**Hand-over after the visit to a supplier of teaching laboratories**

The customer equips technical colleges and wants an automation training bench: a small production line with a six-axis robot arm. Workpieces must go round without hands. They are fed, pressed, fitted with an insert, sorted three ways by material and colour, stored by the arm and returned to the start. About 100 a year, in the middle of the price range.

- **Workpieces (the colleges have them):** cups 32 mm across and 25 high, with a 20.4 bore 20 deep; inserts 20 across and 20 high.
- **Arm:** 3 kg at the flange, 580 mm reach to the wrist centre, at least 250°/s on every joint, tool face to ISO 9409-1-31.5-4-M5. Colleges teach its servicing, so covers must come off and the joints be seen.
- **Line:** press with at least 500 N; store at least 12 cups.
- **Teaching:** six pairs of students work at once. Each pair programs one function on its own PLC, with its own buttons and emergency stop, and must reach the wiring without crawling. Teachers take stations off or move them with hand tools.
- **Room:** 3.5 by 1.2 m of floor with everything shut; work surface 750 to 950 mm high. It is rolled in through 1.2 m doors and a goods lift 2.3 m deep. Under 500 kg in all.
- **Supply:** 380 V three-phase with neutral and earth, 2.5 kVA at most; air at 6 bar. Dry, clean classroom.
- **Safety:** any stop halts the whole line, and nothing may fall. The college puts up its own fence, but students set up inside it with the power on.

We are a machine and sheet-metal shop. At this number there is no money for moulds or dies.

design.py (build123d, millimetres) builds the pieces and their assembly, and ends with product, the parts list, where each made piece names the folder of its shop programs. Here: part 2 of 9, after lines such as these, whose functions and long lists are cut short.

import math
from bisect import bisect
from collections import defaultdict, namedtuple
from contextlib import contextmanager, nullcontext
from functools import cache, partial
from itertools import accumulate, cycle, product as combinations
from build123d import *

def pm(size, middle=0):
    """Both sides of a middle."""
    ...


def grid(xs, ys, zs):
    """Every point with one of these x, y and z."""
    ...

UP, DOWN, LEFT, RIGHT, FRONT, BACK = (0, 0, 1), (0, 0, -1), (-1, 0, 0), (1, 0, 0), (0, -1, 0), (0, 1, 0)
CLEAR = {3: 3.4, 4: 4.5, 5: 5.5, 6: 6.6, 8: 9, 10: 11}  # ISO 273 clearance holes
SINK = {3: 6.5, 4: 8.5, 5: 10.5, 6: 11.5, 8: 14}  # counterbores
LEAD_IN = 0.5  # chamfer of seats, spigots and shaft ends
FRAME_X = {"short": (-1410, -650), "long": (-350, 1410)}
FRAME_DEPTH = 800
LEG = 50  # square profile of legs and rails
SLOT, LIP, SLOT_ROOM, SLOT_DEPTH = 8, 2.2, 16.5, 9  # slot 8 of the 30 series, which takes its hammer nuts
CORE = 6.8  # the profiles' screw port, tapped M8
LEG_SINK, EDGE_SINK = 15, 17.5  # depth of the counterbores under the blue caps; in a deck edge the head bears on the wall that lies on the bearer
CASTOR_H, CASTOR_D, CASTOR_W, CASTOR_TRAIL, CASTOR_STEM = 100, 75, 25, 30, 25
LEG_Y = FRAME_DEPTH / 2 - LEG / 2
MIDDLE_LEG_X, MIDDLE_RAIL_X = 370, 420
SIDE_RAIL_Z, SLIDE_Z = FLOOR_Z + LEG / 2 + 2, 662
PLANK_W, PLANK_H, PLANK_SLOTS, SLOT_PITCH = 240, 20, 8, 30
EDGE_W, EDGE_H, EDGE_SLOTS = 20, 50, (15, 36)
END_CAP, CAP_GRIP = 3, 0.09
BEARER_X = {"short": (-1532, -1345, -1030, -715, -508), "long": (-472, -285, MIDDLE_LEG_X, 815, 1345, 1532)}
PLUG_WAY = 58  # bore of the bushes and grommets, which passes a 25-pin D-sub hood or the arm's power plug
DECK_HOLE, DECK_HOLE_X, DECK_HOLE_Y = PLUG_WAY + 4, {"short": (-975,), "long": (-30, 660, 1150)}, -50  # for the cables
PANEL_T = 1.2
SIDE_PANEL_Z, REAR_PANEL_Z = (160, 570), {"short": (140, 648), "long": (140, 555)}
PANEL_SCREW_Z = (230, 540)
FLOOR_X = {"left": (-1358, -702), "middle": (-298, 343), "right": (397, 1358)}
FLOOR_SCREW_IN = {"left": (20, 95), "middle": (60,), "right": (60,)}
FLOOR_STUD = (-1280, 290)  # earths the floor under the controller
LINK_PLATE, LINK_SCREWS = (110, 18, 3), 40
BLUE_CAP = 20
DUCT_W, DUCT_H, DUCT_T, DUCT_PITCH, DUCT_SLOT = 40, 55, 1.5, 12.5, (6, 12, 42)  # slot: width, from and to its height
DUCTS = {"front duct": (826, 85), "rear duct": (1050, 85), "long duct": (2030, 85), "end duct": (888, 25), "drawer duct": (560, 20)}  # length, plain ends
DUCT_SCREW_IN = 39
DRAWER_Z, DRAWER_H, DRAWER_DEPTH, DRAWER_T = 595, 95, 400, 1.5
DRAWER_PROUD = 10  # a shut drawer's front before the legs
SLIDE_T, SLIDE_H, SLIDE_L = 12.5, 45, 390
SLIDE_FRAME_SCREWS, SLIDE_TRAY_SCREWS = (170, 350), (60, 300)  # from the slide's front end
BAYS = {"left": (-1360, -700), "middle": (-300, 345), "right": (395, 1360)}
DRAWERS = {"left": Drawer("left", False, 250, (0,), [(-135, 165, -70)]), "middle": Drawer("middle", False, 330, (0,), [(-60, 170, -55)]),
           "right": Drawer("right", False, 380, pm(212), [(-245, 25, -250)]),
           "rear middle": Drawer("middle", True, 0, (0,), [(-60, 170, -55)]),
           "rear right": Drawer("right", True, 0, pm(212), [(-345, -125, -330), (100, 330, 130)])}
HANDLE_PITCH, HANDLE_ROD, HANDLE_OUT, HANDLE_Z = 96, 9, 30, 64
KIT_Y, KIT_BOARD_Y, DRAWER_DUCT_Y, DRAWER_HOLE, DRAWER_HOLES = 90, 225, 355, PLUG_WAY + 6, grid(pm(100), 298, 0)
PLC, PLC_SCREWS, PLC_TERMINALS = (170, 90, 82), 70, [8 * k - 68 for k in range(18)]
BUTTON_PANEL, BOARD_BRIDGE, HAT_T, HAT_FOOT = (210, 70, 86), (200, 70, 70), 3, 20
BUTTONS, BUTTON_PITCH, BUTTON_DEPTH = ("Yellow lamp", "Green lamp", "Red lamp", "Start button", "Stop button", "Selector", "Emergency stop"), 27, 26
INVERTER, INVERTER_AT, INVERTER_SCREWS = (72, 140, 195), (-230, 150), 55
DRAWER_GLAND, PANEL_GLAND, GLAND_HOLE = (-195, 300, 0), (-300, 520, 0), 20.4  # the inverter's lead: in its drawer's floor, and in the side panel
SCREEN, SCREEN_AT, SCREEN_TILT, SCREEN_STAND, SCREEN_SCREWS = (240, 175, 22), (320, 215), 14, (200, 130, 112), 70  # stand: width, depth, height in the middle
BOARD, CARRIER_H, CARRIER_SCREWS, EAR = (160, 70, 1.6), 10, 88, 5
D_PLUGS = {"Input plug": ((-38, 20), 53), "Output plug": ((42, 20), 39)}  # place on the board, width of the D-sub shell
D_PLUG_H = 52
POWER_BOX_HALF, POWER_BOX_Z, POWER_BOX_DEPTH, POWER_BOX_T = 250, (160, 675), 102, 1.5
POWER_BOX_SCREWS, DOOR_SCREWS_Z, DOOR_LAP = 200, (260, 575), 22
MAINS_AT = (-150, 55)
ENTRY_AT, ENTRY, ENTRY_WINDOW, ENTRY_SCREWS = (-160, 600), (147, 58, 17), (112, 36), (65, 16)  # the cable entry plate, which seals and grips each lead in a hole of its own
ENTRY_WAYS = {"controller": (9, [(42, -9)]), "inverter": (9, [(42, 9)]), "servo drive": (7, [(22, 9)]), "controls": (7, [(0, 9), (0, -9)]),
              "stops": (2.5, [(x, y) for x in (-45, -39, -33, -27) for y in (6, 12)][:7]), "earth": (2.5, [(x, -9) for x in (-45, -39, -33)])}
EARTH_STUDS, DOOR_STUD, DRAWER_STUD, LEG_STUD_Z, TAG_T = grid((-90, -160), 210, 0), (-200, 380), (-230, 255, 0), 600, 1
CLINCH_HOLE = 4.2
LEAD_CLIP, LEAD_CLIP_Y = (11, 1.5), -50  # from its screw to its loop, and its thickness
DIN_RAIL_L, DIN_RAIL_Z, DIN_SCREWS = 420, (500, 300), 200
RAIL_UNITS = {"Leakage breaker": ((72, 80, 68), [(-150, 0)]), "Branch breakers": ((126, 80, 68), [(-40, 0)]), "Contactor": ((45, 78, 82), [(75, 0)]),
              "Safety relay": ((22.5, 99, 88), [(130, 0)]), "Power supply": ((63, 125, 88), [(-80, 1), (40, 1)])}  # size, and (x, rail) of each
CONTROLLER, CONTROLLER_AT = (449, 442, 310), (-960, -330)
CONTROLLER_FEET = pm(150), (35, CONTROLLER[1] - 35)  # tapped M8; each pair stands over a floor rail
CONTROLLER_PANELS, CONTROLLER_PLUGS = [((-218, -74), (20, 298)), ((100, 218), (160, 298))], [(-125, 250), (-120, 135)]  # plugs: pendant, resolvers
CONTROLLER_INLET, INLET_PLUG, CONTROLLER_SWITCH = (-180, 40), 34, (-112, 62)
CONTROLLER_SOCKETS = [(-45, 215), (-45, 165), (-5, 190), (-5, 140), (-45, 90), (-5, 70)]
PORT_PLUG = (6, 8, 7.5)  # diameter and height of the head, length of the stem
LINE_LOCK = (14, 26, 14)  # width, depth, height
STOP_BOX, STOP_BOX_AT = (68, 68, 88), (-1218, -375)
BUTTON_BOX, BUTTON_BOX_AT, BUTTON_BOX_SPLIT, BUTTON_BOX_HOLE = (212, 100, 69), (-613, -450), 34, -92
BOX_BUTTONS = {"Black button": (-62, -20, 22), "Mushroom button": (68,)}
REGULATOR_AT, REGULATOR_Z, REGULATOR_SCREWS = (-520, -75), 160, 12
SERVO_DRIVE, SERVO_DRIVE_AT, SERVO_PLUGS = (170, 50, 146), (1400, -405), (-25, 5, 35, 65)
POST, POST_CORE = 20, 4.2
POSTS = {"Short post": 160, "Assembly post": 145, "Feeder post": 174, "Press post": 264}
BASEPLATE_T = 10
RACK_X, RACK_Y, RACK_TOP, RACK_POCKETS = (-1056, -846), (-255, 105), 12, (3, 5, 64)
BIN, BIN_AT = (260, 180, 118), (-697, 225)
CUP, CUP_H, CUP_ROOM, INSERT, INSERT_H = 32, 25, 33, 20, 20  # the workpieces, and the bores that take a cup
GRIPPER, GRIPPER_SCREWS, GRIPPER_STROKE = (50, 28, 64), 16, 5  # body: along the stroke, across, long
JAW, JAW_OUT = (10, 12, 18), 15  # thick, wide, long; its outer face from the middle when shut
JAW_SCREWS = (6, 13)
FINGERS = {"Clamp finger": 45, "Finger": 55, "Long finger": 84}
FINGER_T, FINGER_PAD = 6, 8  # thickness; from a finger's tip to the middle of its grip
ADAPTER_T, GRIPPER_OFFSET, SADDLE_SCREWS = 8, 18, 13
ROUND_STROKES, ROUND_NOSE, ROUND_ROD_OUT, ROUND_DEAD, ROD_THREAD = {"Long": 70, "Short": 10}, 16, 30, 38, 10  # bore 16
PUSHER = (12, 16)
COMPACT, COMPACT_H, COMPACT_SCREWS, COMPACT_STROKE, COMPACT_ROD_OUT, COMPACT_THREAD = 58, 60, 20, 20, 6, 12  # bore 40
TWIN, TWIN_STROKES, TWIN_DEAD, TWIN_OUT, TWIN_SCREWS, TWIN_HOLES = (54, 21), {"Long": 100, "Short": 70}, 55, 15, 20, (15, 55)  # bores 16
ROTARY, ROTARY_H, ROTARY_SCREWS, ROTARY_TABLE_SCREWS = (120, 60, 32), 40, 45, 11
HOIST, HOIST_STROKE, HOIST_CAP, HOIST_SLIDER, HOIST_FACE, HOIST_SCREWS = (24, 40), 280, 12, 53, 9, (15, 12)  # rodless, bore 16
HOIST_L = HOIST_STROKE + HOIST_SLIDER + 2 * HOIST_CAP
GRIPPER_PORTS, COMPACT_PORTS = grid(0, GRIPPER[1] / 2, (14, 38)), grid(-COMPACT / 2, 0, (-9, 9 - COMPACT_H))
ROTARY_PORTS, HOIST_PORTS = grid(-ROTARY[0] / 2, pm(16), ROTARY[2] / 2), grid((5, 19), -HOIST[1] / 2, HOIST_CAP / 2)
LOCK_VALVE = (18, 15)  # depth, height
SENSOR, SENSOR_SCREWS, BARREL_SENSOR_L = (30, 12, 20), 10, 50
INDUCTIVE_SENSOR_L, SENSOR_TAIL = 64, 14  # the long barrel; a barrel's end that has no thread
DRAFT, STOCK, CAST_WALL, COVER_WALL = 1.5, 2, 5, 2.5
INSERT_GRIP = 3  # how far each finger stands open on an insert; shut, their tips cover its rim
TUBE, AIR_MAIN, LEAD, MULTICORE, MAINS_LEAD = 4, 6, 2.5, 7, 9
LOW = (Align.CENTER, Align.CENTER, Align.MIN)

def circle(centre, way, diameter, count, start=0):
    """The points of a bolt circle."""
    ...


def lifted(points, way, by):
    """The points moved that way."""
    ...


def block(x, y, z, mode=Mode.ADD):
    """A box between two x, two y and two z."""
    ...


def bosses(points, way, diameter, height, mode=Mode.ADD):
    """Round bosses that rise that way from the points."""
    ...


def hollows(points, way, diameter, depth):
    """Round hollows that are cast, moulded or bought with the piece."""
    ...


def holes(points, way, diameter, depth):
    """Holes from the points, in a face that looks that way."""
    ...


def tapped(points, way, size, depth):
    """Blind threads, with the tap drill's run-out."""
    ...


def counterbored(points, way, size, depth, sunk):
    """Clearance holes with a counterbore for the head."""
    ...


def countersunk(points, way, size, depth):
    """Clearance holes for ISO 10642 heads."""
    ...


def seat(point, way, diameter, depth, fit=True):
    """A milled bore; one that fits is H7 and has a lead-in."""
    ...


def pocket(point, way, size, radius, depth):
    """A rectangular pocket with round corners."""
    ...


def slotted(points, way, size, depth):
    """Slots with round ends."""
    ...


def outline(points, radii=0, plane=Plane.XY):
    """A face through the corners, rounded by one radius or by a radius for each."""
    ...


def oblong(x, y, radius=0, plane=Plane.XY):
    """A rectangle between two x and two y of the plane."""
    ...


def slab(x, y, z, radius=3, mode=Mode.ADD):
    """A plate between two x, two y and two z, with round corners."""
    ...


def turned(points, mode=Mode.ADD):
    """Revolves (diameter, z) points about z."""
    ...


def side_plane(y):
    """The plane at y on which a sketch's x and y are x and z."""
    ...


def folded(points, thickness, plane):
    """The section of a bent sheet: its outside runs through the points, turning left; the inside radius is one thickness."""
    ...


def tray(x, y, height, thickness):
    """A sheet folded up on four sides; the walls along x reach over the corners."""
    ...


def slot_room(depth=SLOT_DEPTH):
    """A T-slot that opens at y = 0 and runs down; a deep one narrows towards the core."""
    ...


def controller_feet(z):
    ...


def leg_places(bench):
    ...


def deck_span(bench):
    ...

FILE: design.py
def deck_edge(bench, side):
    """Its slots look away from the deck: to the front for side = -1."""
    x0, x1 = deck_span(bench)
    with BuildPart() as edge:
        with BuildSketch(Plane.YZ.offset(x0)):
            with Locations((-side * EDGE_W / 2, EDGE_H / 2)):
                RectangleRounded(EDGE_W, EDGE_H, 1.5)
            for z in EDGE_SLOTS:
                add(Pos(0, z) * Rot(Z=-90 * side) * slot_room(), mode=Mode.SUBTRACT)
            with Locations([(-side * 15, z) for z in (13.5, 36.5)]):
                RectangleRounded(5, 20, 1, mode=Mode.SUBTRACT)
        extrude(amount=x1 - x0)
        counterbored(grid(BEARER_X[bench], 0, EDGE_SLOTS[0]), (0, side, 0), 8, EDGE_W, EDGE_SINK)
    return edge.part


def make_short_front_edge():
    return deck_edge("short", -1)


def make_short_rear_edge():
    return deck_edge("short", 1)


def make_long_front_edge():
    return deck_edge("long", -1)


def make_long_rear_edge():
    return deck_edge("long", 1)


def plank_fixings(bench):
    """The end and leg bearers, to which every plank is screwed; the arm stands between two of them."""
    return BEARER_X[bench][:2] + BEARER_X[bench][-2:]


def plank(bench, cable_holes=()):
    x0, x1 = deck_span(bench)
    with BuildPart() as piece:
        with BuildSketch(Plane.YZ.offset(x0)):  # slotted on top, standing on three ribs
            Rectangle(PLANK_W - 0.2, PLANK_H, align=(Align.CENTER, Align.MAX))
            with Locations([(y, -PLANK_H) for y in pm(PLANK_W / 4 + 0.5)]):
                RectangleRounded(PLANK_W / 2 - 13, 2 * (PLANK_H - SLOT_DEPTH - 2.5), 3, mode=Mode.SUBTRACT)
            for k in range(PLANK_SLOTS):
                add(Pos(SLOT_PITCH * (k + 0.5) - PLANK_W / 2) * slot_room(), mode=Mode.SUBTRACT)
        extrude(amount=x1 - x0)
        tapped(grid(plank_fixings(bench), 0, -PLANK_H), DOWN, 5, 12)
        for x in cable_holes:
            seat((x, DECK_HOLE_Y, 0), UP, DECK_HOLE, PLANK_H, False)
    return piece.part


def make_short_plank():
    return plank("short")


def make_long_plank():
    return plank("long")


def make_short_cable_plank():
    return plank("short", DECK_HOLE_X["short"])


def make_long_cable_plank():
    return plank("long", DECK_HOLE_X["long"])


def make_blue_cap():
    with BuildPart() as cap:
        turned([(0, 0), (11, 0), (11, -2), (SINK[8] + CAP_GRIP, -2), (SINK[8] + CAP_GRIP, 0), (BLUE_CAP, 0), (BLUE_CAP, 1.5), (15, 3.5), (8, 4.5), (0, 4.5)])
    return cap.part


def make_deck_bush():
    bore, shank = PLUG_WAY, DECK_HOLE + CAP_GRIP
    with BuildPart() as bush:  # its barbs are left off
        turned([(bore, -13), (shank - 1, -13), (shank, -12), (shank, 0), (DECK_HOLE + 4, 0), (DECK_HOLE + 4, 1.5), (bore + 2, 1.5), (bore, 0.5)])
    return bush.part


def make_rail_cap():
    with BuildPart() as cap:
        extrude(oblong(pm(LEG / 2), pm(LEG / 2), 2.5), END_CAP)
        bosses([(0, 0, 0)], DOWN, CORE + CAP_GRIP, 8)
    return cap.part


def make_edge_cap():
    with BuildPart() as cap:
        extrude(oblong(pm(EDGE_H / 2), pm(EDGE_W / 2), 1.5), END_CAP)
        for x in pm(11.5):
            extrude(oblong(pm(10, x), pm(2.5, 5), 1), -5)
    return cap.part


def make_hammer_nut():
    """Drawn tight, under a face at z = 0, in a slot along x."""
    with BuildPart() as nut:
        extrude(outline([(-8, -LIP), (-8, -4.6), (-6.2, -6.4), (6.2, -6.4), (8, -4.6), (8, -LIP)], plane=Plane.YZ), 3.9, both=True)
        extrude(outline([(-3.9, -8), (3.9, -8), (3.9, 8), (-3.9, 8)], (3.5, 0, 3.5, 0)), -7, mode=Mode.INTERSECT)
        bosses([(0, 0, -LIP)], UP, 7.8, 1.6)
        holes([(0, 0, 0)], UP, 5, 7)
    return nut.part


def make_link_plate():
    length, width, thickness = LINK_PLATE
    with BuildPart() as plate:
        extrude(oblong(pm(length / 2), pm(width / 2), 3), thickness)
        holes(grid(pm(LINK_SCREWS), 0, thickness), UP, CLEAR[5], thickness)
    return plate.part


def make_castor_head():
    with BuildPart() as head:
        turned([(0, -10), (17, -10), (17, -7.9), (12, -7.9), (12, -5), (44, -5), (44, -2), (40, 0), (10, 0), (10, CASTOR_STEM - 1), (8, CASTOR_STEM), (0, CASTOR_STEM)])
    return head.part


def make_castor_fork():
    axle = CASTOR_D / 2 - CASTOR_H
    with BuildPart() as fork:
        bosses([(0, 0, -5.2)], DOWN, 44, 2.5)
        for side in (-1, 1):
            with BuildSketch(Plane.XZ.offset(side * 15.75)):
                with Locations((0, -6.5)):
                    Rectangle(30, 2.5)
                with Locations((CASTOR_TRAIL, axle)):
                    Circle(10)
                make_hull()
            extrude(amount=1.25, both=True)
        block((-52, -12), pm(14.5), (-10.5, -7.5))  # brake pedal
        bosses([(CASTOR_TRAIL, -20, axle)], BACK, 8, 40)
        holes([(0, 0, -5)], UP, 12.2, 3)
    return fork.part


def make_castor_wheel():
    half = CASTOR_W / 2
    with BuildPart() as wheel:
        turned([(8.2, -14.3), (18, -14.3), (18, -6), (55, -6), (55, -half), (CASTOR_D, -half), (CASTOR_D, half), (55, half), (55, 6), (18, 6), (18, 14.3), (8.2, 14.3)])
        fillet(wheel.edges().filter_by(GeomType.CIRCLE).sort_by(SortBy.RADIUS)[-2:], 6)
    return wheel.part


# ---------------------------------------------------------------- Panels and duct
def panel(x, y, screws, caps=(), tongue=None, bolts=(), gland=None):
    with BuildPart() as sheet:
        extrude(oblong(x, y, 3), PANEL_T)
        if tongue:
            extrude(oblong(*tongue, 3), PANEL_T)
        holes(screws, DOWN, CLEAR[5], PANEL_T)
        if caps:
            holes(caps, DOWN, BLUE_CAP + 2, PANEL_T)
        if bolts:
            holes(bolts, DOWN, CLEAR[8], PANEL_T)
        if gland:
            holes([gland], DOWN, GLAND_HOLE, PANEL_T)
    return sheet.part


def floor_screws(bay):
    x0, x1 = FLOOR_X[bay]
    return grid([x for inset in FLOOR_SCREW_IN[bay] for x in (x0 + inset, x1 - inset)], pm(LEG_Y), 0)


def floor_panel(bay, tongue=None):
    return panel(FLOOR_X[bay], pm(FRAME_DEPTH / 2 - 5), floor_screws(bay) + [(*FLOOR_STUD, 0)] * (bay == "left"), tongue=tongue, bolts=controller_feet(0) * (bay == "left"))


def make_left_floor():
    return floor_panel("left")


def make_middle_floor():
    return floor_panel("middle")


def make_right_floor():
    """Its tongue closes the floor between the middle legs."""
    return floor_panel("right", ((FLOOR_X["middle"][1] + 1, MIDDLE_RAIL_X), pm(LEG_Y - LEG / 2 - 1)))


def side_panel(gland=None):
    return panel(pm(LEG_Y + 12), SIDE_PANEL_Z, grid(pm(LEG_Y), PANEL_SCREW_Z, 0), gland=gland)


def make_side_panel():
    return side_panel()


def make_gland_panel():
    """The side panel through which the inverter's lead enters the middle bay."""
    return side_panel(PANEL_GLAND)


def rear_panel(bench):
    x0, x1 = FRAME_X[bench]
    return panel((x0 + 5, x1 - 5), REAR_PANEL_Z[bench], grid(leg_places(bench), PANEL_SCREW_Z, 0), grid(leg_places(bench), SIDE_RAIL_Z, 0))


def make_short_rear_panel():
    return rear_panel("short")


def make_long_rear_panel():
    return rear_panel("long")


def duct_screws(length):
    return grid(pm(length / 2 - DUCT_SCREW_IN), 0, DUCT_T)


def make_duct(length, plain):
    """Slotted wiring duct along x; its lid catches under the outward lips."""
    half, wall = DUCT_W / 2, DUCT_W / 2 - DUCT_T
    side = [(half, 0), (half, DUCT_H - 8), (half - 2, DUCT_H - 7), (half - 2, DUCT_H - 4), (half - 1.4, DUCT_H - 4), (half - 1.4, DUCT_H - 1.2), (wall - 2, DUCT_H - 1.2), (wall - 2, DUCT_H - 8), (wall, DUCT_H - 9), (wall, DUCT_T)]
    width, low, high = DUCT_SLOT
    with BuildPart() as duct:
        extrude(outline(side + [(-y, z) for y, z in side[::-1]], plane=Plane.YZ), length / 2, both=True)
        with Locations((0, 0, (low + high) / 2)), GridLocations(DUCT_PITCH, 0, int((length - 2 * plain) / DUCT_PITCH) + 1, 1):
            Box(width, DUCT_W, high - low, mode=Mode.SUBTRACT)
        holes(duct_screws(length), UP, CLEAR[5], DUCT_T)
    return duct.part


def make_duct_lid(length):
    half = DUCT_W / 2
    side = [(half, DUCT_H), (half, DUCT_H - 6), (half - 1.3, DUCT_H - 6), (half - 1.9, DUCT_H - 4.1), (half - 1.3, DUCT_H - 4.1), (half - 1.3, DUCT_H - 1.2)]
    with BuildPart() as lid:
        extrude(outline(side + [(-y, z) for y, z in side[::-1]], plane=Plane.YZ), length / 2, both=True)
    return lid.part


# ---------------------------------------------------------------- Drawers
def drawer_half(drawer):
    x0, x1 = BAYS[drawer.bay]
    return (x1 - x0) / 2 - SLIDE_T


def handle_screws(drawer, y):
    return grid([x for middle in drawer.handles for x in pm(HANDLE_PITCH / 2, middle)], y, HANDLE_Z)


def tray_screws(x):
    return grid(x, [DRAWER_PROUD + y for y in SLIDE_TRAY_SCREWS], SLIDE_Z - DRAWER_Z)


def hat_screws(size, x=0, y=0):
    return grid(pm(size[0] / 2 + HAT_FOOT - 8, x), y, 0)


def stand_screws(x=0, y=0):
    return grid(x, pm(SCREEN_STAND[1] / 2 + HAT_FOOT - 8, y), 0)


def unit_fixings(name):
    """Where M4 screws from below go into the brass inserts of the bought units in a drawer."""
    points = [p for plc, _, _ in DRAWERS[name].kits for p in grid(pm(PLC_SCREWS, plc), KIT_Y, 0)]
    return points + grid(INVERTER_AT[0], pm(INVERTER_SCREWS, INVERTER_AT[1]), 0) * (name == "middle")


def hat_fixings(name):
    """Where M3 screws from below hold the bridges of sheet."""
    points = [p for _, panel, board in DRAWERS[name].kits for p in hat_screws(BUTTON_PANEL, panel, KIT_Y) + hat_screws(BOARD_BRIDGE, board, KIT_BOARD_Y)]
    return points + stand_screws(*SCREEN_AT) * (name == "right")


def drawer_duct_screws(z):
    return [(x, DRAWER_DUCT_Y, z) for x, _, _ in duct_screws(DUCTS["drawer duct"][0])]


def drawer_tray(name):
    drawer = DRAWERS[name]
    half = drawer_half(drawer)
    with BuildPart() as piece:
        tray(pm(half), (0, DRAWER_DEPTH), DRAWER_H, DRAWER_T)
        holes(unit_fixings(name), DOWN, CLEAR[4], DRAWER_T)
        holes(hat_fixings(name), DOWN, CLEAR[3], DRAWER_T)
        holes(drawer_duct_screws(0) + [DRAWER_STUD] * (name == "middle"), DOWN, CLEAR[5], DRAWER_T)
        holes(DRAWER_HOLES, DOWN, DRAWER_HOLE, DRAWER_T)
        if name == "middle":
            holes([DRAWER_GLAND], DOWN, GLAND_HOLE, DRAWER_T)
        holes(handle_screws(drawer, 0), FRONT, CLEAR[4], DRAWER_T)
        for way in (LEFT, RIGHT):
            holes(tray_screws(way[0] * half), way, CLEAR[4], DRAWER_T)
    return piece.part


def make_left_drawer():
    return drawer_tray("left")


def make_middle_drawer():
    return drawer_tray("middle")


def make_right_drawer():
    return drawer_tray("right")


def make_rear_middle_drawer():
    return drawer_tray("rear middle")


def make_rear_right_drawer():
    return drawer_tray("rear right")


def make_slide_outer_rail():
    """Its back lies on x = 0 and its front end on y = 0."""
    with BuildPart() as rail:
        block((0, 9.5), (0, SLIDE_L), pm(SLIDE_H / 2))
        block((1.2, 9.5), (0, SLIDE_L), pm(SLIDE_H / 2 - 1.2), Mode.SUBTRACT)
        hollows(grid(0, SLIDE_FRAME_SCREWS, 0), LEFT, CLEAR[5], 2)
    return rail.part


def make_slide_middle_rail():
    """With its ball cages."""
    with BuildPart() as rail:
        block((4.2, 11.3), (0, SLIDE_L), pm(SLIDE_H / 2 - 1.3))
        block((5.4, 11.3), (0, SLIDE_L), pm(15.1), Mode.SUBTRACT)
        block((0, 6), (15, SLIDE_L - 15), pm(7), Mode.SUBTRACT)
    return rail.part


def make_slide_inner_rail():
    with BuildPart() as rail:
        block((5.5, SLIDE_T), (0, SLIDE_L), pm(15))
        block((0, SLIDE_T - 3), (0, SLIDE_L), pm(13.8), Mode.SUBTRACT)
        hollows(grid(SLIDE_T, SLIDE_TRAY_SCREWS, 0), RIGHT, 4, 3)
        hollows(grid(SLIDE_T, SLIDE_FRAME_SCREWS, 0), RIGHT, 12, 3)
    return rail.part


def make_handle():
    half, out = HANDLE_PITCH / 2, HANDLE_ROD / 2 - HANDLE_OUT
    with BuildPart() as handle:
        with BuildLine():
            FilletPolyline((-half, 0), (-half, out), (half, out), (half, 0), radius=12)
        with BuildSketch(side_plane(0)), Locations((-half, 0)):
            Circle(HANDLE_ROD / 2)
        sweep()
        hollows(grid(pm(half), 0, 0), BACK, 4, 10)
    return handle.part


def make_plc():
    length, depth, height = PLC
    with BuildPart() as plc:
        slab(pm(length / 2), pm(depth / 2), (0, height - 10))
        slab(pm(length / 2), pm(depth / 2 - 16), (height - 10, height))
        block(pm(length / 2 - 3), pm(depth / 2 - 20), (14, height - 14), Mode.SUBTRACT)
        hollows(grid(PLC_TERMINALS, pm(depth / 2 - 8), height - 10), UP, 5, 3)
        hollows(grid(pm(PLC_SCREWS), 0, 0), DOWN, 4, 8)
    return plc.part


def hat(size):
    """A bridge of sheet on two tapped feet."""
    half, depth, height = size[0] / 2, size[1], size[2]
    side = [(half + HAT_FOOT, HAT_T), (half, HAT_T), (half, height)]
    extrude(folded(side + [(-x, z) for x, z in side[::-1]], HAT_T, Plane.XZ), depth / 2, both=True)
    holes(hat_screws(size), DOWN, 3, HAT_T)


def button_places(z):
    return grid([BUTTON_PITCH * (k - 3) for k in range(len(BUTTONS))], 0, z)


def make_grommet():
    bore = PLUG_WAY
    with BuildPart() as grommet:
        turned([(bore, -2), (DRAWER_HOLE, -2), (DRAWER_HOLE + 2, 0), (DRAWER_HOLE, 0), (DRAWER_HOLE, DRAWER_T), (DRAWER_HOLE + 6, DRAWER_T), (DRAWER_HOLE + 6, DRAWER_T + 2), (bore, DRAWER_T + 2)])
    return grommet.part


def make_button_panel():
    with BuildPart() as panel_:
        hat(BUTTON_PANEL)
        holes(button_places(BUTTON_PANEL[2]), UP, 12, HAT_T)
    return panel_.part


def make_board_bridge():
    with BuildPart() as bridge:
        hat(BOARD_BRIDGE)
        holes(grid(pm(CARRIER_SCREWS), 0, BOARD_BRIDGE[2]), UP, CLEAR[5], HAT_T)
    return bridge.part


def make_button(head, height, neck):
    """A lamp, button or switch whose M12 x 1 barrel screws into a panel at z = 0."""
    with BuildPart() as button:
        turned([(0, -BUTTON_DEPTH), (10, -BUTTON_DEPTH), (10, -10), (12, -10), (12, 0), (neck, 0), (neck, height / 2), (head, height / 2), (head, height - 2), (head - 4, height), (0, height)])
    return button.part


def make_inverter():
    width, depth, height = INVERTER
    with BuildPart() as inverter:
        extrude(outline([(-depth / 2, 0), (depth / 2, 0), (depth / 2, height), (-depth / 2, height)], (0, 0, 20, 30), Plane.YZ), width / 2, both=True)
        block(pm(width / 2 - 6), (-depth / 2, 25 - depth / 2), (40, height - 45), Mode.SUBTRACT)  # terminal room
        block(pm(width / 2 - 3), (30 - depth / 2, depth / 2 - 3), (14, height - 20), Mode.SUBTRACT)
        for z in range(30, 130, 12):
            block(pm(width / 2 - 10), (depth / 2 - 3, depth / 2), (z, z + 4), Mode.SUBTRACT)
        hollows(grid(0, pm(INVERTER_SCREWS), 0), DOWN, 4, 8)
    return inverter.part


SCREEN_FACE = Pos(Z=SCREEN_STAND[2]) * Rot(X=SCREEN_TILT)


def screen_screws(z):
    return [tuple((SCREEN_FACE * Pos(x, 0, z)).position) for x in pm(SCREEN_SCREWS)]


def make_screen_stand():
    width, half, height = SCREEN_STAND[0], SCREEN_STAND[1] / 2, SCREEN_STAND[2]
    rise = half * math.tan(math.radians(SCREEN_TILT))
    with BuildPart() as stand:
        extrude(folded([(half + HAT_FOOT, HAT_T), (half, HAT_T), (half, height + rise), (-half, height - rise), (-half, HAT_T), (-half - HAT_FOOT, HAT_T)], HAT_T, Plane.YZ), width / 2, both=True)
        holes(stand_screws(), DOWN, 3, HAT_T)
        holes(screen_screws(0), SCREEN_UP, CLEAR[4], HAT_T)
        slotted(grid([18 * k - 72 for k in range(9)], -half, height - rise - 26), FRONT, (6, 28), HAT_T)  # vents
    return stand.part


SCREEN_UP = tuple(Vector(UP).rotate(Axis.X, SCREEN_TILT))


def make_screen_case():
    width, depth, height = SCREEN
    with BuildPart() as case:
        slab(pm(width / 2), pm(depth / 2), (0, height), 6)
        slab(pm(width / 2 - 15), pm(depth / 2 - 15), (height - 0.8, height), 3, Mode.SUBTRACT)  # the bezel's step
        block(pm(width / 2 - 30), pm(depth / 2 - 30), (height - 3, height), Mode.SUBTRACT)
        hollows(grid(pm(SCREEN_SCREWS), 0, 0), DOWN, 4, 8)
    return case.part


def make_screen_glass():
    width, depth, height = SCREEN
    with BuildPart() as glass:
        block(pm(width / 2 - 31), pm(depth / 2 - 31), (height - 3, height - 1))  # 1 mm of room all round
    return glass.part


# ---------------------------------------------------------------- Terminal boards
def make_terminal_board():
    """Brings twelve sensors, nine valves or lamps and their 24 V to two D-sub cables."""
    with BuildPart() as board:
        Box(*BOARD, align=LOW)
    return board.part


def make_board_carrier():
    length, half, top = BOARD[0] / 2 + 0.2, BOARD[1] / 2 + 0.2, CARRIER_H + BOARD[2]
    side = [(half + 1.3, 0), (half + 1.3, top + 2.5), (half, top + 2.5), (half - 0.8, top + 0.1), (half, top + 0.1), (half, 2)]
    with BuildPart() as carrier:
        extrude(outline(side + [(-y, z) for y, z in side[::-1]], plane=Plane.YZ), length, both=True)
        for y in (-33.5, 7, 32):  # ribs under the board
            block(pm(length), pm(0.8, y), (2, CARRIER_H))
        for side in (-1, 1):
            block((side * length, side * (length + 2)), pm(half - 2), (0, top))
            block((side * length, side * (CARRIER_SCREWS + 6)), pm(10), (0, EAR))
        hollows(grid(pm(CARRIER_SCREWS), 0, EAR), UP, CLEAR[5], EAR)
    return carrier.part


def make_d_plug(name):
    """An upright D-sub socket with its cable's hood and thumb screws."""
    half = D_PLUGS[name][1] / 2
    side = [(half, 0), (half, 22), (half - 8, 24), (10, D_PLUG_H - 8), (6, D_PLUG_H)]
    with BuildPart() as plug:
        extrude(outline(side + [(-x, z) for x, z in side[::-1]], plane=Plane.XZ), 7.5, both=True)
        bosses(grid(pm(half - 3), 0, 20), UP, 5, D_PLUG_H - 22)
    return plug.part


# ---------------------------------------------------------------- Power box and controller
def power_box_screws(z):
    return grid(pm(POWER_BOX_SCREWS), (SIDE_RAIL_Z, SLIDE_Z), z)


def door_screws(x):
    return grid(x, DOOR_SCREWS_Z, POWER_BOX_DEPTH - 10)


def entry_screws(x, y, z):
    return grid(pm(ENTRY_SCREWS[0], x), pm(ENTRY_SCREWS[1], y), z)


def make_power_box():
    with BuildPart() as box:
        tray(pm(POWER_BOX_HALF), POWER_BOX_Z, POWER_BOX_DEPTH, POWER_BOX_T)
        holes(power_box_screws(0), DOWN, CLEAR[5], POWER_BOX_T)
        holes(grid(pm(DIN_SCREWS), DIN_RAIL_Z, 0), DOWN, CLINCH_HOLE, POWER_BOX_T)
        pocket((*ENTRY_AT, 0), DOWN, ENTRY_WINDOW, 3, POWER_BOX_T)
        holes(entry_screws(*ENTRY_AT, 0), DOWN, CLEAR[5], POWER_BOX_T)
        holes([(MAINS_AT[0], POWER_BOX_Z[0], MAINS_AT[1])], FRONT, GLAND_HOLE, POWER_BOX_T)
        holes(EARTH_STUDS, DOWN, CLEAR[5], POWER_BOX_T)
        for way in (LEFT, RIGHT):
            holes(door_screws(way[0] * POWER_BOX_HALF), way, CLINCH_HOLE, POWER_BOX_T)
    return box.part


def make_power_box_door():
    half, top = POWER_BOX_HALF + POWER_BOX_T, POWER_BOX_DEPTH + 2 * POWER_BOX_T
    with BuildPart() as door:
        extrude(folded([(half, top - DOOR_LAP), (half, top), (-half, top), (-half, top - DOOR_LAP)], POWER_BOX_T, side_plane(POWER_BOX_Z[1])), POWER_BOX_Z[1] - POWER_BOX_Z[0])
        slotted(grid(pm(90), [POWER_BOX_Z[0] + 60 + 14 * k for k in range(5)], top), UP, (120, 4), POWER_BOX_T)  # vents
        holes([(*DOOR_STUD, top)], UP, CLEAR[5], POWER_BOX_T)
        for way in (LEFT, RIGHT):
            holes(door_screws(way[0] * half), way, CLEAR[3], POWER_BOX_T)
    return door.part


def make_clinch_nut():
    """Its knurled shank is pressed into the sheet, whose face lies on z = 0."""
    with BuildPart() as nut:
        turned([(3, -1.4), (CLINCH_HOLE + 0.05, -1.4), (CLINCH_HOLE + 0.05, 0), (6.3, 0), (6.3, 1.7), (3, 1.7)])
    return nut.part


def make_earth_tag():
    """Its teeth bite through paint and anodising; they are left off."""
    with BuildPart() as tag:
        turned([(CLEAR[5], 0), (11, 0), (11, TAG_T), (CLEAR[5], TAG_T)])
        block((-16, -4), pm(2), (0, TAG_T))
        block((-16, -8), pm(2), (0, 4))
    return tag.part


def make_din_rail():
    side = [(13.5, 0), (13.5, 6.5), (17.5, 6.5), (17.5, 7.5), (12.5, 7.5), (12.5, 1)]
    with BuildPart() as rail:
        extrude(outline(side + [(-y, z) for y, z in side[::-1]], plane=Plane.YZ), DIN_RAIL_L / 2, both=True)
        hollows(grid(pm(DIN_SCREWS), 0, 1), UP, CLEAR[3], 1)
    return rail.part


def make_rail_unit(name):
    """A modular case whose clips catch behind a 35 mm rail."""
    width, height, depth = RAIL_UNITS[name][0]
    side = [(17.5, 7.5), (17.5, 6.5), (16.9, 6.5), (17.5, 4.5), (18.7, 4.5), (18.7, 20), (19.7, 20), (19.7, 4.5), (height / 2, 4.5), (height / 2, depth - 16), (22.5, depth - 16), (22.5, depth + 4)]
    with BuildPart() as case:
        extrude(outline(side + [(-y, z) for y, z in side[::-1]], plane=Plane.YZ), width / 2, both=True)
        hollows(grid([18 * k + 9 - width / 2 for k in range(int(width // 18))], pm(height / 2 - 8), depth - 16), UP, 6, 5)
    return case.part


def make_mains_gland():
    with BuildPart() as gland:
        turned([(12, -9), (20, -9), (20, 0), (26, 0), (26, 20), (18, 27), (12, 27)])
    return gland.part


def make_entry_plate():
    """It lies on the box's back at z = 0; its slit inserts aren't drawn apart."""
    length, width, depth = ENTRY
    with BuildPart() as plate:
        slab(pm(length / 2), pm(width / 2), (-EAR, 0), 5)
        slab(pm(ENTRY_WINDOW[0] / 2 + 2), pm(ENTRY_WINDOW[1] / 2 + 4), (-depth, -EAR))
        hollows(entry_screws(0, 0, 0), UP, CLEAR[5], EAR)
        for diameter, places in ENTRY_WAYS.values():
            hollows([(x, y, 0) for x, y in places], UP, diameter, depth)
    return plate.part


def make_lead_clip():
    """Its tab lies on z = 0, round the screw, and its loop looks along y."""
    offset, thickness = LEAD_CLIP
    with BuildPart() as clip:
        block((-6, offset), pm(6), (0, thickness))
        bosses([(offset, -6, MULTICORE / 2 + thickness)], BACK, MULTICORE + 2 * thickness, 12)
        hollows([(offset, 6, MULTICORE / 2 + thickness)], BACK, MULTICORE, 12)
        hollows([(0, 0, 0)], DOWN, CLEAR[5], thickness)
    return clip.part


def make_mains_plug():
    """Its cable enters at z = 0."""
    with BuildPart() as plug_:
        turned([(0, 0), (26, 0), (34, 25), (54, 45), (56, 88), (64, 88), (64, 98), (56, 98), (56, 135), (51, 135), (51, 98), (0, 98)])
        bosses(circle((0, 0, 98), UP, 26.5, 5), UP, 5, 33)
    return plug_.part


def make_controller_case():
    """Its front lies on y = 0; what it holds is left out."""
    width, depth, height = CONTROLLER
    with BuildPart() as case:
        block(pm(width / 2), (0, depth), (8, height))
        block(pm(width / 2 - 12), (16, depth - 12), (20, height - 12), Mode.SUBTRACT)
        bosses(grid(*CONTROLLER_FEET, 0), UP, 30, 8)
        hollows(grid(*CONTROLLER_FEET, 0), DOWN, 8, 17)
        for x, z in (*CONTROLLER_PANELS, ((-64, 32), (24, 250)), ((100, 212), (55, 150))):
            block(x, (0, 3), z, Mode.SUBTRACT)
        block((-40, 75), (0, 6), (272, 284), Mode.SUBTRACT)  # I/O strips
        for x in (-25, 5, 35, 65):  # terminals of the stop circuits
            block(pm(10, x), (0, 4), (254, 266), Mode.SUBTRACT)
        for x, z in (((8, 30), (230, 246)), ((8, 84), (222, 232)), ((50, 90), (208, 217))):  # the stepped bay of the field bus card, and the service slot
            block(x, (0, 4), z, Mode.SUBTRACT)
        for z in range(62, 146, 8):  # air intake
            block((105, 207), (3, 6), (z, z + 3), Mode.SUBTRACT)
        for x, z in (((36, 38), (24, 205)), ((94, 96), (24, 205)), ((36, 96), (113, 115)), ((36, 96), (203, 205))):  # seams of the fan covers
            block(x, (0, 1.5), z, Mode.SUBTRACT)
        for z in (50, 170):  # fan grilles
            hollows(grid((48, 60, 72, 84), 0, (z - 12, z, z + 12)), FRONT, 8, 5)
        for x, z in CONTROLLER_SOCKETS:
            block(pm(11, x), (-8, 3), pm(16, z))
    return case.part


def make_controller_socket_panel():
    x, z = CONTROLLER_PANELS[0]
    with BuildPart() as panel_:
        block(x, (1, 3), z)
        bosses([(x, 1, z) for x, z in CONTROLLER_PLUGS], FRONT, 32, 30)
        bosses([(x, 1, z) for x, z in CONTROLLER_PLUGS], FRONT, 42, 8)  # their locking rings
        (inlet_x, inlet_z), (switch_x, switch_z) = CONTROLLER_INLET, CONTROLLER_SWITCH
        extrude(oblong(pm(16, inlet_x), pm(16, inlet_z), 4, side_plane(1)), INLET_PLUG)
        block(pm(24, switch_x), (-3, 1), pm(24, switch_z))
        bosses([(switch_x, -3, switch_z)], FRONT, 34, 8)
        block(pm(4, switch_x), (-25, -11), pm(17, switch_z))  # the mains switch's handle
    return panel_.part


def make_controller_key_panel():
    x, z = CONTROLLER_PANELS[1]
    with BuildPart() as panel_:
        block(x, (0, 3), z)
        block(pm(24, 128), (-3, 0), pm(24, 268))  # the stop button's square bezel
        bosses([(128, 0, 268)], FRONT, 40, 22)
        bosses([(185, 0, 208), (128, 0, 205), (128, 0, 178)], FRONT, 22, 12)  # mode key, motors on, brake release
    return panel_.part


def make_controller_power_plug():
    with BuildPart() as plug_:
        extrude(oblong((-204, -170), (130, 230), 5, side_plane(1)), 55)
        bosses([(-187, -30, 130)], DOWN, 28, 25)
    return plug_.part


# ---------------------------------------------------------------- On the decks
def ears(span, width=16):
    """Two feet for M5 screws, along x."""
    slab(pm(span + 7), pm(width / 2), (0, EAR))
    hollows(grid(pm(span), 0, EAR), UP, CLEAR[5], EAR)


def manifold_screws(manifold):
    return manifold.valves * manifold.pitch / 2 + 6


def valve_ports(manifold):
    """The mouths of the valves' fittings, two to a valve."""
    return grid([manifold.pitch * (k + 0.5 - manifold.valves / 2) for k in range(manifold.valves)], pm(7), manifold.height + 10)

def make_manifold(manifold):
    half = manifold.valves * manifold.pitch / 2
    with BuildPart() as piece:
        block(pm(half), pm(22), (0, manifold.height - 18))
        ears(manifold_screws(manifold))
        for x, _, _ in valve_ports(manifold)[::2]:
            block(pm(manifold.pitch / 2 - 0.5, x), pm(manifold.depth / 2), (manifold.height - 18, manifold.height))
        bosses(valve_ports(manifold), DOWN, 10, 10)
        hollows(valve_ports(manifold), UP, 4, 8)
    return piece.part


def make_port_plug():
    """Its stem lies under z = 0, and is gripped like a tube by the push-in fitting."""
    head, height, length = PORT_PLUG
    stem = TUBE + CAP_GRIP
    with BuildPart() as plug_:
        turned([(0, -length), (stem - 2 * LEAD_IN, -length), (stem, LEAD_IN - length), (stem, 0), (head, 0), (head, height), (0, height)])
    return plug_.part


def make_line_lock():
    """Stands on the two fittings of one valve, and is gripped there by its stems. It shuts one line, until the other is under pressure; turned round, it shuts the other."""
    width, depth, height = LINE_LOCK
    with BuildPart() as lock:
        block(pm(width / 2), pm(depth / 2), (0, height))
        bosses(grid(0, pm(7), 0), DOWN, TUBE + CAP_GRIP, PORT_PLUG[2])
        hollows(grid(0, pm(7), height), UP, 4, 8)
    return lock.part


def make_stop_box():
    width, depth, height = STOP_BOX
    with BuildPart() as box:
        slab(pm(width / 2), pm(depth / 2), (0, height), 6)
        ears(width / 2 + 7)
        slab(pm(width / 2 - 3), pm(depth / 2 - 3), (EAR, height - 4), 4, Mode.SUBTRACT)
        hollows([(0, 0, height)], UP, 12, 4)
        hollows([(0, depth / 2, 25)], BACK, 8, 3)
    return box.part


def button_box_screws(z):
    return grid(pm(70), 15, z)


def make_button_box_base():
    width, depth, _ = BUTTON_BOX
    with BuildPart() as base:
        slab(pm(width / 2), pm(depth / 2), (0, BUTTON_BOX_SPLIT), 6)
        slab(pm(width / 2 - 3), pm(depth / 2 - 3), (3, BUTTON_BOX_SPLIT), 4, Mode.SUBTRACT)
        hollows(button_box_screws(3), UP, CLEAR[5], 3)
        hollows([(BUTTON_BOX_HOLE, depth / 2, 20)], BACK, 12, 3)
    return base.part


def make_button_box_lid():
    width, depth, height = BUTTON_BOX
    with BuildPart() as lid:
        slab(pm(width / 2), pm(depth / 2), (BUTTON_BOX_SPLIT, height), 6)
        slab(pm(width / 2 - 3), pm(depth / 2 - 3), (BUTTON_BOX_SPLIT, height - 4), 4, Mode.SUBTRACT)
        hollows(grid(sum(BOX_BUTTONS.values(), ()), 0, height), UP, 12, 4)
    return lid.part


def make_regulator_bracket():
    with BuildPart() as bracket:
        extrude(folded([(-20, REGULATOR_Z + 18), (-20, 0), (14, 0)], EAR, Plane.YZ), 22, both=True)
        holes(grid(pm(REGULATOR_SCREWS), 0, 0), DOWN, CLEAR[5], EAR)
        holes(grid(pm(REGULATOR_SCREWS), -20, REGULATOR_Z), FRONT, CLEAR[4], EAR)
    return bracket.part


def make_regulator_body():
    with BuildPart() as body:
        slab(pm(20), pm(20), pm(20), 4)
        turned([(0, -20), (34, -20), (34, -70), (22, -84), (8, -84), (8, -96), (0, -96)])  # filter bowl and drain
        bosses([(0, -20, 0)], FRONT, 30, 14)  # gauge
        for way in (LEFT, RIGHT):
            bosses([(20 * way[0], 0, 0)], way, 14, 14)
            hollows([(34 * way[0], 0, 0)], way, 6, 10)
        hollows(grid(pm(REGULATOR_SCREWS), 20, 0), BACK, 4, 8)
    return body.part


def make_regulator_knob():
    with BuildPart() as knob:
        turned([(0, 20), (32, 20), (32, 32), (24, 34), (24, 58), (20, 60), (0, 60)])
    return knob.part


def make_servo_drive_case():
    length, depth, height = SERVO_DRIVE
    with BuildPart() as case:
        slab(pm(length / 2), pm(depth / 2), (0, height - 40))
        ears(length / 2 + 7)
        block(pm(length / 2 - 4), pm(depth / 2 - 4), (8, height - 44), Mode.SUBTRACT)
        block((22 - length / 2, length / 2 - 14), (-depth / 2, 1 - depth / 2), (14, height - 42), Mode.SUBTRACT)  # the side cover lies sunk in its frame
    return case.part


def make_servo_drive_head():
    """Its terminals look up."""
    length, depth, height = SERVO_DRIVE
    with BuildPart() as head:
        slab(pm(length / 2), pm(depth / 2), (height - 40, height))
        for x in SERVO_PLUGS:
            block(pm(11, x), pm(9), (height, height + 18))
        block((12 - length / 2, 42 - length / 2), pm(depth / 2 - 8), (height - 2, height), Mode.SUBTRACT)  # display
        with BuildSketch(side_plane(-depth / 2)) as seam:  # the front cover's stepped edge
            with BuildLine():
                Polyline((-length / 2, height - 26), (-38, height - 26), (-28, height - 14), (length / 2, height - 14))
            trace(line_width=1.5)
        extrude(seam.sketch, -1, mode=Mode.SUBTRACT)
    return head.part


def post(name):
    """Profile 20 x 20 with slot 6, tapped M5 at both ends."""
    side = [(3, 11), (3, 8.2), (5.5, 8.2), (5.5, 6.6), (2.8, 3.9)]
    with BuildPart() as piece:
        with BuildSketch():
            RectangleRounded(POST, POST, 1.5)
            for turn in range(0, 360, 90):
                add(Rot(Z=turn) * outline(side + [(-x, y) for x, y in side[::-1]]), mode=Mode.SUBTRACT)
            Circle(POST_CORE / 2, mode=Mode.SUBTRACT)
        extrude(amount=POSTS[name])
        holes([(0, 0, 0)], DOWN, 5, 14)
        holes([(0, 0, POSTS[name])], UP, 5, 14)
    return piece.part


def make_short_post():
    return post("Short post")


def rack_foot_screws(y, z):
    return grid((RACK_X[0] + 30, RACK_X[1] - 30), y, z)


def make_rack_foot():
    with BuildPart() as foot:
        block((RACK_X[0] - POST / 2, RACK_X[1] + POST / 2), pm(15), (0, BASEPLATE_T))
        countersunk(grid(RACK_X, 0, 0), DOWN, 5, BASEPLATE_T)
        holes(rack_foot_screws(0, 0), DOWN, CLEAR[5], BASEPLATE_T)
    return foot.part


def make_rack_shelf():
    """Pockets for the workpieces."""
    across, along, pitch = RACK_POCKETS
    half_x, half_y = (RACK_X[1] - RACK_X[0]) / 2, (RACK_Y[1] - RACK_Y[0]) / 2
    with BuildPart() as shelf:
        slab(pm(half_x + 15), pm(half_y + 15), (0, RACK_TOP))
        countersunk(grid(pm(half_x), pm(half_y), RACK_TOP), UP, 5, RACK_TOP)
        for place in GridLocations(pitch, pitch, across, along).local_locations:
            seat(place.position + Vector(0, 0, RACK_TOP), UP, CUP_ROOM, 4, False)
    return shelf.part


def make_bin():
    length, depth, height = BIN
    with BuildPart() as bin_:
        slab(pm(length / 2), pm(depth / 2), (0, height), 10)
        slab(pm(length / 2 - 2), pm(depth / 2 - 2), (2, height), 8, Mode.SUBTRACT)
    return bin_.part


# ---------------------------------------------------------------- Grippers
def make_gripper_body():
    """Its back lies on z = 0; the jaws run along x in the guide at its front."""
    width, depth, length = GRIPPER
    with BuildPart() as body:
        extrude(oblong(pm(width / 2 - 4), pm(depth / 2), 3), length - 12)
        block(pm(width / 2), pm(depth / 2 - 3), (length - 12, length))
        block(pm(width / 2), pm(JAW[1] / 2 + 0.05), (length - 3, length), Mode.SUBTRACT)
        block(pm(width / 2), pm(JAW[1] / 2 + 2.05), (length - 7.05, length - 3), Mode.SUBTRACT)
        hollows(grid(pm(GRIPPER_SCREWS), 0, 0), DOWN, 4, 10)
        hollows(GRIPPER_PORTS, BACK, 5, 5)
        for x in pm(12):  # grooves for the magnetic switches
            block(pm(2, x), (-depth / 2, 3 - depth / 2), (0, length - 12), Mode.SUBTRACT)
    return body.part


def jaw_screws(x):
    return grid(x, 0, [GRIPPER[2] + z for z in JAW_SCREWS])


def make_gripper_jaw():
    thick, wide, length = JAW
    with BuildPart() as jaw:
        block((JAW_OUT - thick, JAW_OUT), pm(wide / 2), (GRIPPER[2] - 4, GRIPPER[2] + length))
        block((JAW_OUT - thick - 4, JAW_OUT + 4), pm(wide / 2 + 2), (GRIPPER[2] - 7, GRIPPER[2] - 3.05))
        hollows(jaw_screws(JAW_OUT), RIGHT, 3, thick)
    return jaw.part


def finger(length, reach):
    """Screwed on a jaw's outer face; its tip steps in to the reach at which it grips when shut."""
    root, back = GRIPPER[2] + 1, JAW_OUT + FINGER_T
    tip, knee = root + length, GRIPPER[2] + JAW[2] + 6
    inner = [(reach, tip), (reach, tip - 16), (JAW_OUT, tip - 22)] if reach < JAW_OUT else [(reach, tip)]
    with BuildPart() as piece:
        extrude(outline([(JAW_OUT, root), (back, root), (back, knee), (reach + 4, tip), *inner], [0, 0, 20, 0, 0, 0, 7][:4 + len(inner)], Plane.XZ), JAW[1] / 2 - 1, both=True)
        holes(jaw_screws(back), RIGHT, CLEAR[3], FINGER_T)
    return piece.part


def make_finger():
    return finger(FINGERS["Finger"], JAW_OUT)


def make_clamp_finger():
    """Holds the foot of the cup in the press, and leaves its upper half to the transfer's fingers."""
    return finger(FINGERS["Clamp finger"], JAW_OUT)


def make_long_finger():
    return finger(FINGERS["Long finger"], JAW_OUT)


def make_insert_finger():
    return finger(FINGERS["Finger"], INSERT / 2 - INSERT_GRIP)


def make_gripper_adapter():
    """Goes on a twin-rod cylinder's end plate, or on the press saddle."""
    with BuildPart() as adapter_:
        slab(pm(TWIN[0] / 2), (-10, GRIPPER_OFFSET + 20), (0, ADAPTER_T))
        countersunk(grid(pm(TWIN_SCREWS), 0, ADAPTER_T) + grid(0, pm(SADDLE_SCREWS, GRIPPER_OFFSET), ADAPTER_T), UP, 4, ADAPTER_T)
        holes(grid(pm(GRIPPER_SCREWS), GRIPPER_OFFSET, 0), DOWN, CLEAR[4], ADAPTER_T)
    return adapter_.part


# ---------------------------------------------------------------- Air cylinders and sensors; each rod looks along z, and is drawn in
def round_ports(stroke):
    return grid(0, 20, (-7, 7 - stroke - ROUND_DEAD))


def round_switches(stroke):
    return grid(0, 13, (-17, 17 - stroke - ROUND_DEAD))


def make_round_barrel(stroke):
    """Its shoulder lies on z = 0."""
    end = -stroke - ROUND_DEAD
    with BuildPart() as barrel:
        turned([(0, end), (20, end), (20, end + 12), (17.5, end + 12), (17.5, -12), (20, -12), (20, 0), (16, 0), (16, ROUND_NOSE), (6.1, ROUND_NOSE), (6.1, -12), (16, -12), (16, end + 12), (0, end + 12)])
        bosses(round_ports(stroke), FRONT, 8, 11)
        hollows(round_ports(stroke), BACK, 4, 8)
        for _, y, z in round_switches(stroke):  # a magnetic switch on its band
            block(pm(2.5), (8.2, y), pm(4.5, z))
            turned([(17, z - 2), (18.5, z - 2), (18.5, z + 2), (17, z + 2)])
    return barrel.part


def make_round_rod(stroke):
    end = 12 - stroke - ROUND_DEAD
    with BuildPart() as rod:
        turned([(0, end), (15.9, end), (15.9, -12 - stroke), (6, -12 - stroke), (6, ROUND_ROD_OUT), (0, ROUND_ROD_OUT)])
    return rod.part


def twin_ports(stroke, way):
    return grid(way[0] * TWIN[0] / 2, 0, (-22, 6 - stroke - TWIN_DEAD))


def twin_switches(stroke, way):
    return grid(way[0] * TWIN[0] / 2, 6, (-34, 18 - stroke - TWIN_DEAD))


def make_twin_body(stroke):
    """Its front lies on z = 0."""
    length = stroke + TWIN_DEAD
    with BuildPart() as body:
        slab(pm(TWIN[0] / 2), pm(TWIN[1] / 2), (-length, 0), 2)
        hollows(grid(pm(13), 0, -30), UP, 16, stroke + 15)
        hollows(grid(pm(13), 0, 0), UP, 8.1, 30)
        hollows(grid(0, TWIN[1] / 2, [z for hole in TWIN_HOLES for z in (-hole, hole - length)]), BACK, CLEAR[4], TWIN[1])
        for way in (LEFT, RIGHT):
            hollows(twin_ports(stroke, way), way, 4, 4)
    return body.part


def make_twin_rods(stroke):
    with BuildPart() as rods:
        slab(pm(TWIN[0] / 2 - 1), pm(TWIN[1] / 2 - 1), (3, TWIN_OUT), 2)
        bosses(grid(pm(13), 0, 3), DOWN, 8, stroke + 40)
        bosses(grid(pm(13), 0, -30 - stroke), DOWN, 15.9, 15)
        hollows(grid(pm(TWIN_SCREWS), 0, TWIN_OUT), UP, 4, 10)
    return rods.part


def make_pusher():
    diameter, length = PUSHER
    with BuildPart() as pusher:
        turned([(0, 0), (diameter - 1, 0), (diameter, 0.5), (diameter, length - 1), (diameter - 2, length), (0, length)])
        tapped([(0, 0, 0)], DOWN, 6, ROD_THREAD + 1)
    return pusher.part


def compact_screws(z):
    return grid(pm(COMPACT_SCREWS), pm(COMPACT_SCREWS), z)


def make_compact_cylinder():
    """Its front lies on z = 0."""
    with BuildPart() as body:
        slab(pm(COMPACT / 2), pm(COMPACT / 2), (-COMPACT_H, 0), 7)
        hollows([(0, 0, -14)], UP, 40, COMPACT_STROKE + 14)
        hollows([(0, 0, 0)], UP, 16.1, 14)
        hollows(compact_screws(0), UP, 5, 12)
        hollows(compact_screws(-COMPACT_H), DOWN, 5, 12)
        hollows(COMPACT_PORTS, LEFT, 4, 5)
        for x in pm(8):  # grooves for the magnetic switches
            block(pm(2, x), (-COMPACT / 2, 4 - COMPACT / 2), (-COMPACT_H, 0), Mode.SUBTRACT)
    return body.part


def make_compact_rod():
    piston, tip = -14 - COMPACT_STROKE, COMPACT_ROD_OUT + COMPACT_THREAD
    with BuildPart() as rod:
        turned([(0, piston - 14), (39.9, piston - 14), (39.9, piston), (16, piston), (16, COMPACT_ROD_OUT), (8, COMPACT_ROD_OUT), (8, tip), (0, tip)])
    return rod.part


def rotary_table_screws(z):
    return grid(pm(ROTARY_TABLE_SCREWS), pm(ROTARY_TABLE_SCREWS), z)


def make_rotary_actuator(stops):
    length, depth, height = ROTARY
    with BuildPart() as body:
        slab(pm(length / 2), pm(depth / 2), (0, height), 2)
        bosses(grid(length / 2, pm(16), height / 2), RIGHT, 10, stops)  # stop screws, or shock absorbers
        hollows([(0, 0, height)], UP, 30.1, height - 5)
        hollows(grid(pm(ROTARY_SCREWS), 0, height), UP, CLEAR[5], height)
        hollows(ROTARY_PORTS, LEFT, 4, 5)
    return body.part


def make_rotary_table():
    with BuildPart() as table:
        turned([(0, 5), (30, 5), (30, ROTARY[2] + 0.3), (46, ROTARY[2] + 0.3), (46, ROTARY_H), (0, ROTARY_H)])
        hollows(rotary_table_screws(ROTARY_H), UP, 5, 7.5)
    return table.part


def hoist_foot_screws(x, y, z):
    return grid(x + HOIST[0] / 2, pm(12, y), z)


def make_hoist_cylinder():
    """It stands on z = 0, with its guide on x = 0."""
    depth, width = HOIST
    with BuildPart() as body:
        block((0, depth), pm(width / 2), (0, HOIST_L))
        block((0, 5), pm(8.05), (HOIST_CAP, HOIST_L - HOIST_CAP), Mode.SUBTRACT)
        block((5, depth - 3), pm(12.05), (HOIST_CAP, HOIST_L - HOIST_CAP), Mode.SUBTRACT)
        hollows(hoist_foot_screws(0, 0, 0), DOWN, 5, 11)
        hollows(HOIST_PORTS, FRONT, 5, 4.5)
    return body.part


def lock_valve_ports():
    return lifted(HOIST_PORTS, FRONT, LOCK_VALVE[0])


def make_lock_valve():
    """Two pilot-operated check valves on banjo bolts, in the hoist's ports: they shut the air in when the line is vented, so that the slider stays."""
    depth, height = LOCK_VALVE
    with BuildPart() as valve:
        slab((0, HOIST[0]), (-HOIST[1] / 2 - depth, -HOIST[1] / 2), (1, 1 + height), 2)
        bosses(HOIST_PORTS, BACK, 5, 4)
        hollows(lock_valve_ports(), FRONT, 4, 8)
    return valve.part


def hoist_slider_screws(x, y, z):
    return grid(x, pm(HOIST_SCREWS[0], y), z + HOIST_SCREWS[1])


def make_hoist_slider():
    with BuildPart() as slider:
        for x, half in (((-HOIST_FACE, -0.1), HOIST[1] / 2 + 2), ((-0.1, 5.05), 8), ((5.05, HOIST[0] - 3.05), 12)):
            block(x, pm(half), pm(HOIST_SLIDER / 2))
        hollows(hoist_slider_screws(-HOIST_FACE, 0, 0), LEFT, 4, 8)
    return slider.part


def sensor_screws(place):
    return [tuple((place * Pos(x)).position) for x in pm(SENSOR_SCREWS)]


def block_sensor(lens, way):
    length, width, height = SENSOR
    with BuildPart() as sensor:
        slab(pm(length / 2), pm(width / 2), (0, height), 1)
        hollows(grid(pm(SENSOR_SCREWS), 0, height), UP, CLEAR[3], height)
        hollows([lens], way, 8, 1)
    return sensor.part


def make_block_sensor():
    return block_sensor((0, -SENSOR[1] / 2, SENSOR[2] / 2), FRONT)


def make_limit_sensor():
    """Set to 25 mm: it sees the belt clamp at 20, but not the carriage at 30."""
    return block_sensor((0, 0, SENSOR[2]), UP)


def make_barrel_sensor(length):
    """Its face lies on z = 0, and looks up. Its lock nut is left off."""
    with BuildPart() as sensor:
        turned([(0, 0), (12, 0), (12, SENSOR_TAIL - length), (10, SENSOR_TAIL - length), (10, 6 - length), (6, -length), (0, -length)])
    return sensor.part


# ---------------------------------------------------------------- Arm: sculpted bodies
def half_section(x, low, high, half, fullness, side):
    """Half of a link's outline across x, on one side of the parting at y = 0, from which it leans in by the draft."""
    middle, radius, lean = (low + high) / 2, (high - low) / 2, math.tan(math.radians(DRAFT + 1)) * half
    turns = [k * math.pi / 400 for k in range(401)]
    rise = [abs(math.sin(t)) ** (2 / fullness) if 0 < k < 400 else 0 for k, t in enumerate(turns)]
    lean = min(lean, 0.6 * radius)
    fine = [Vector(x, side * half * r, middle + (radius - lean * r) * math.copysign(abs(math.cos(t)) ** (2 / fullness), math.cos(t))) for t, r in zip(turns, rise)]
    run = [0, *accumulate((b - a).length for a, b in zip(fine, fine[1:]))]
    spots = [(bisect(run, s := run[-1] * k / 12) - 1, s) for k in range(1, 12)]
    points = [fine[0], *(fine[i] + (fine[i + 1] - fine[i]) * ((s - run[i]) / (run[i + 1] - run[i])) for i, s in spots), fine[-1]]
    ways = [Vector(0, way * side * half, -lean).normalized() * (run[-1] / 12) for way in (1, -1)]
    return Edge.make_spline(points, ways, parameters=list(range(13)), scale=False)
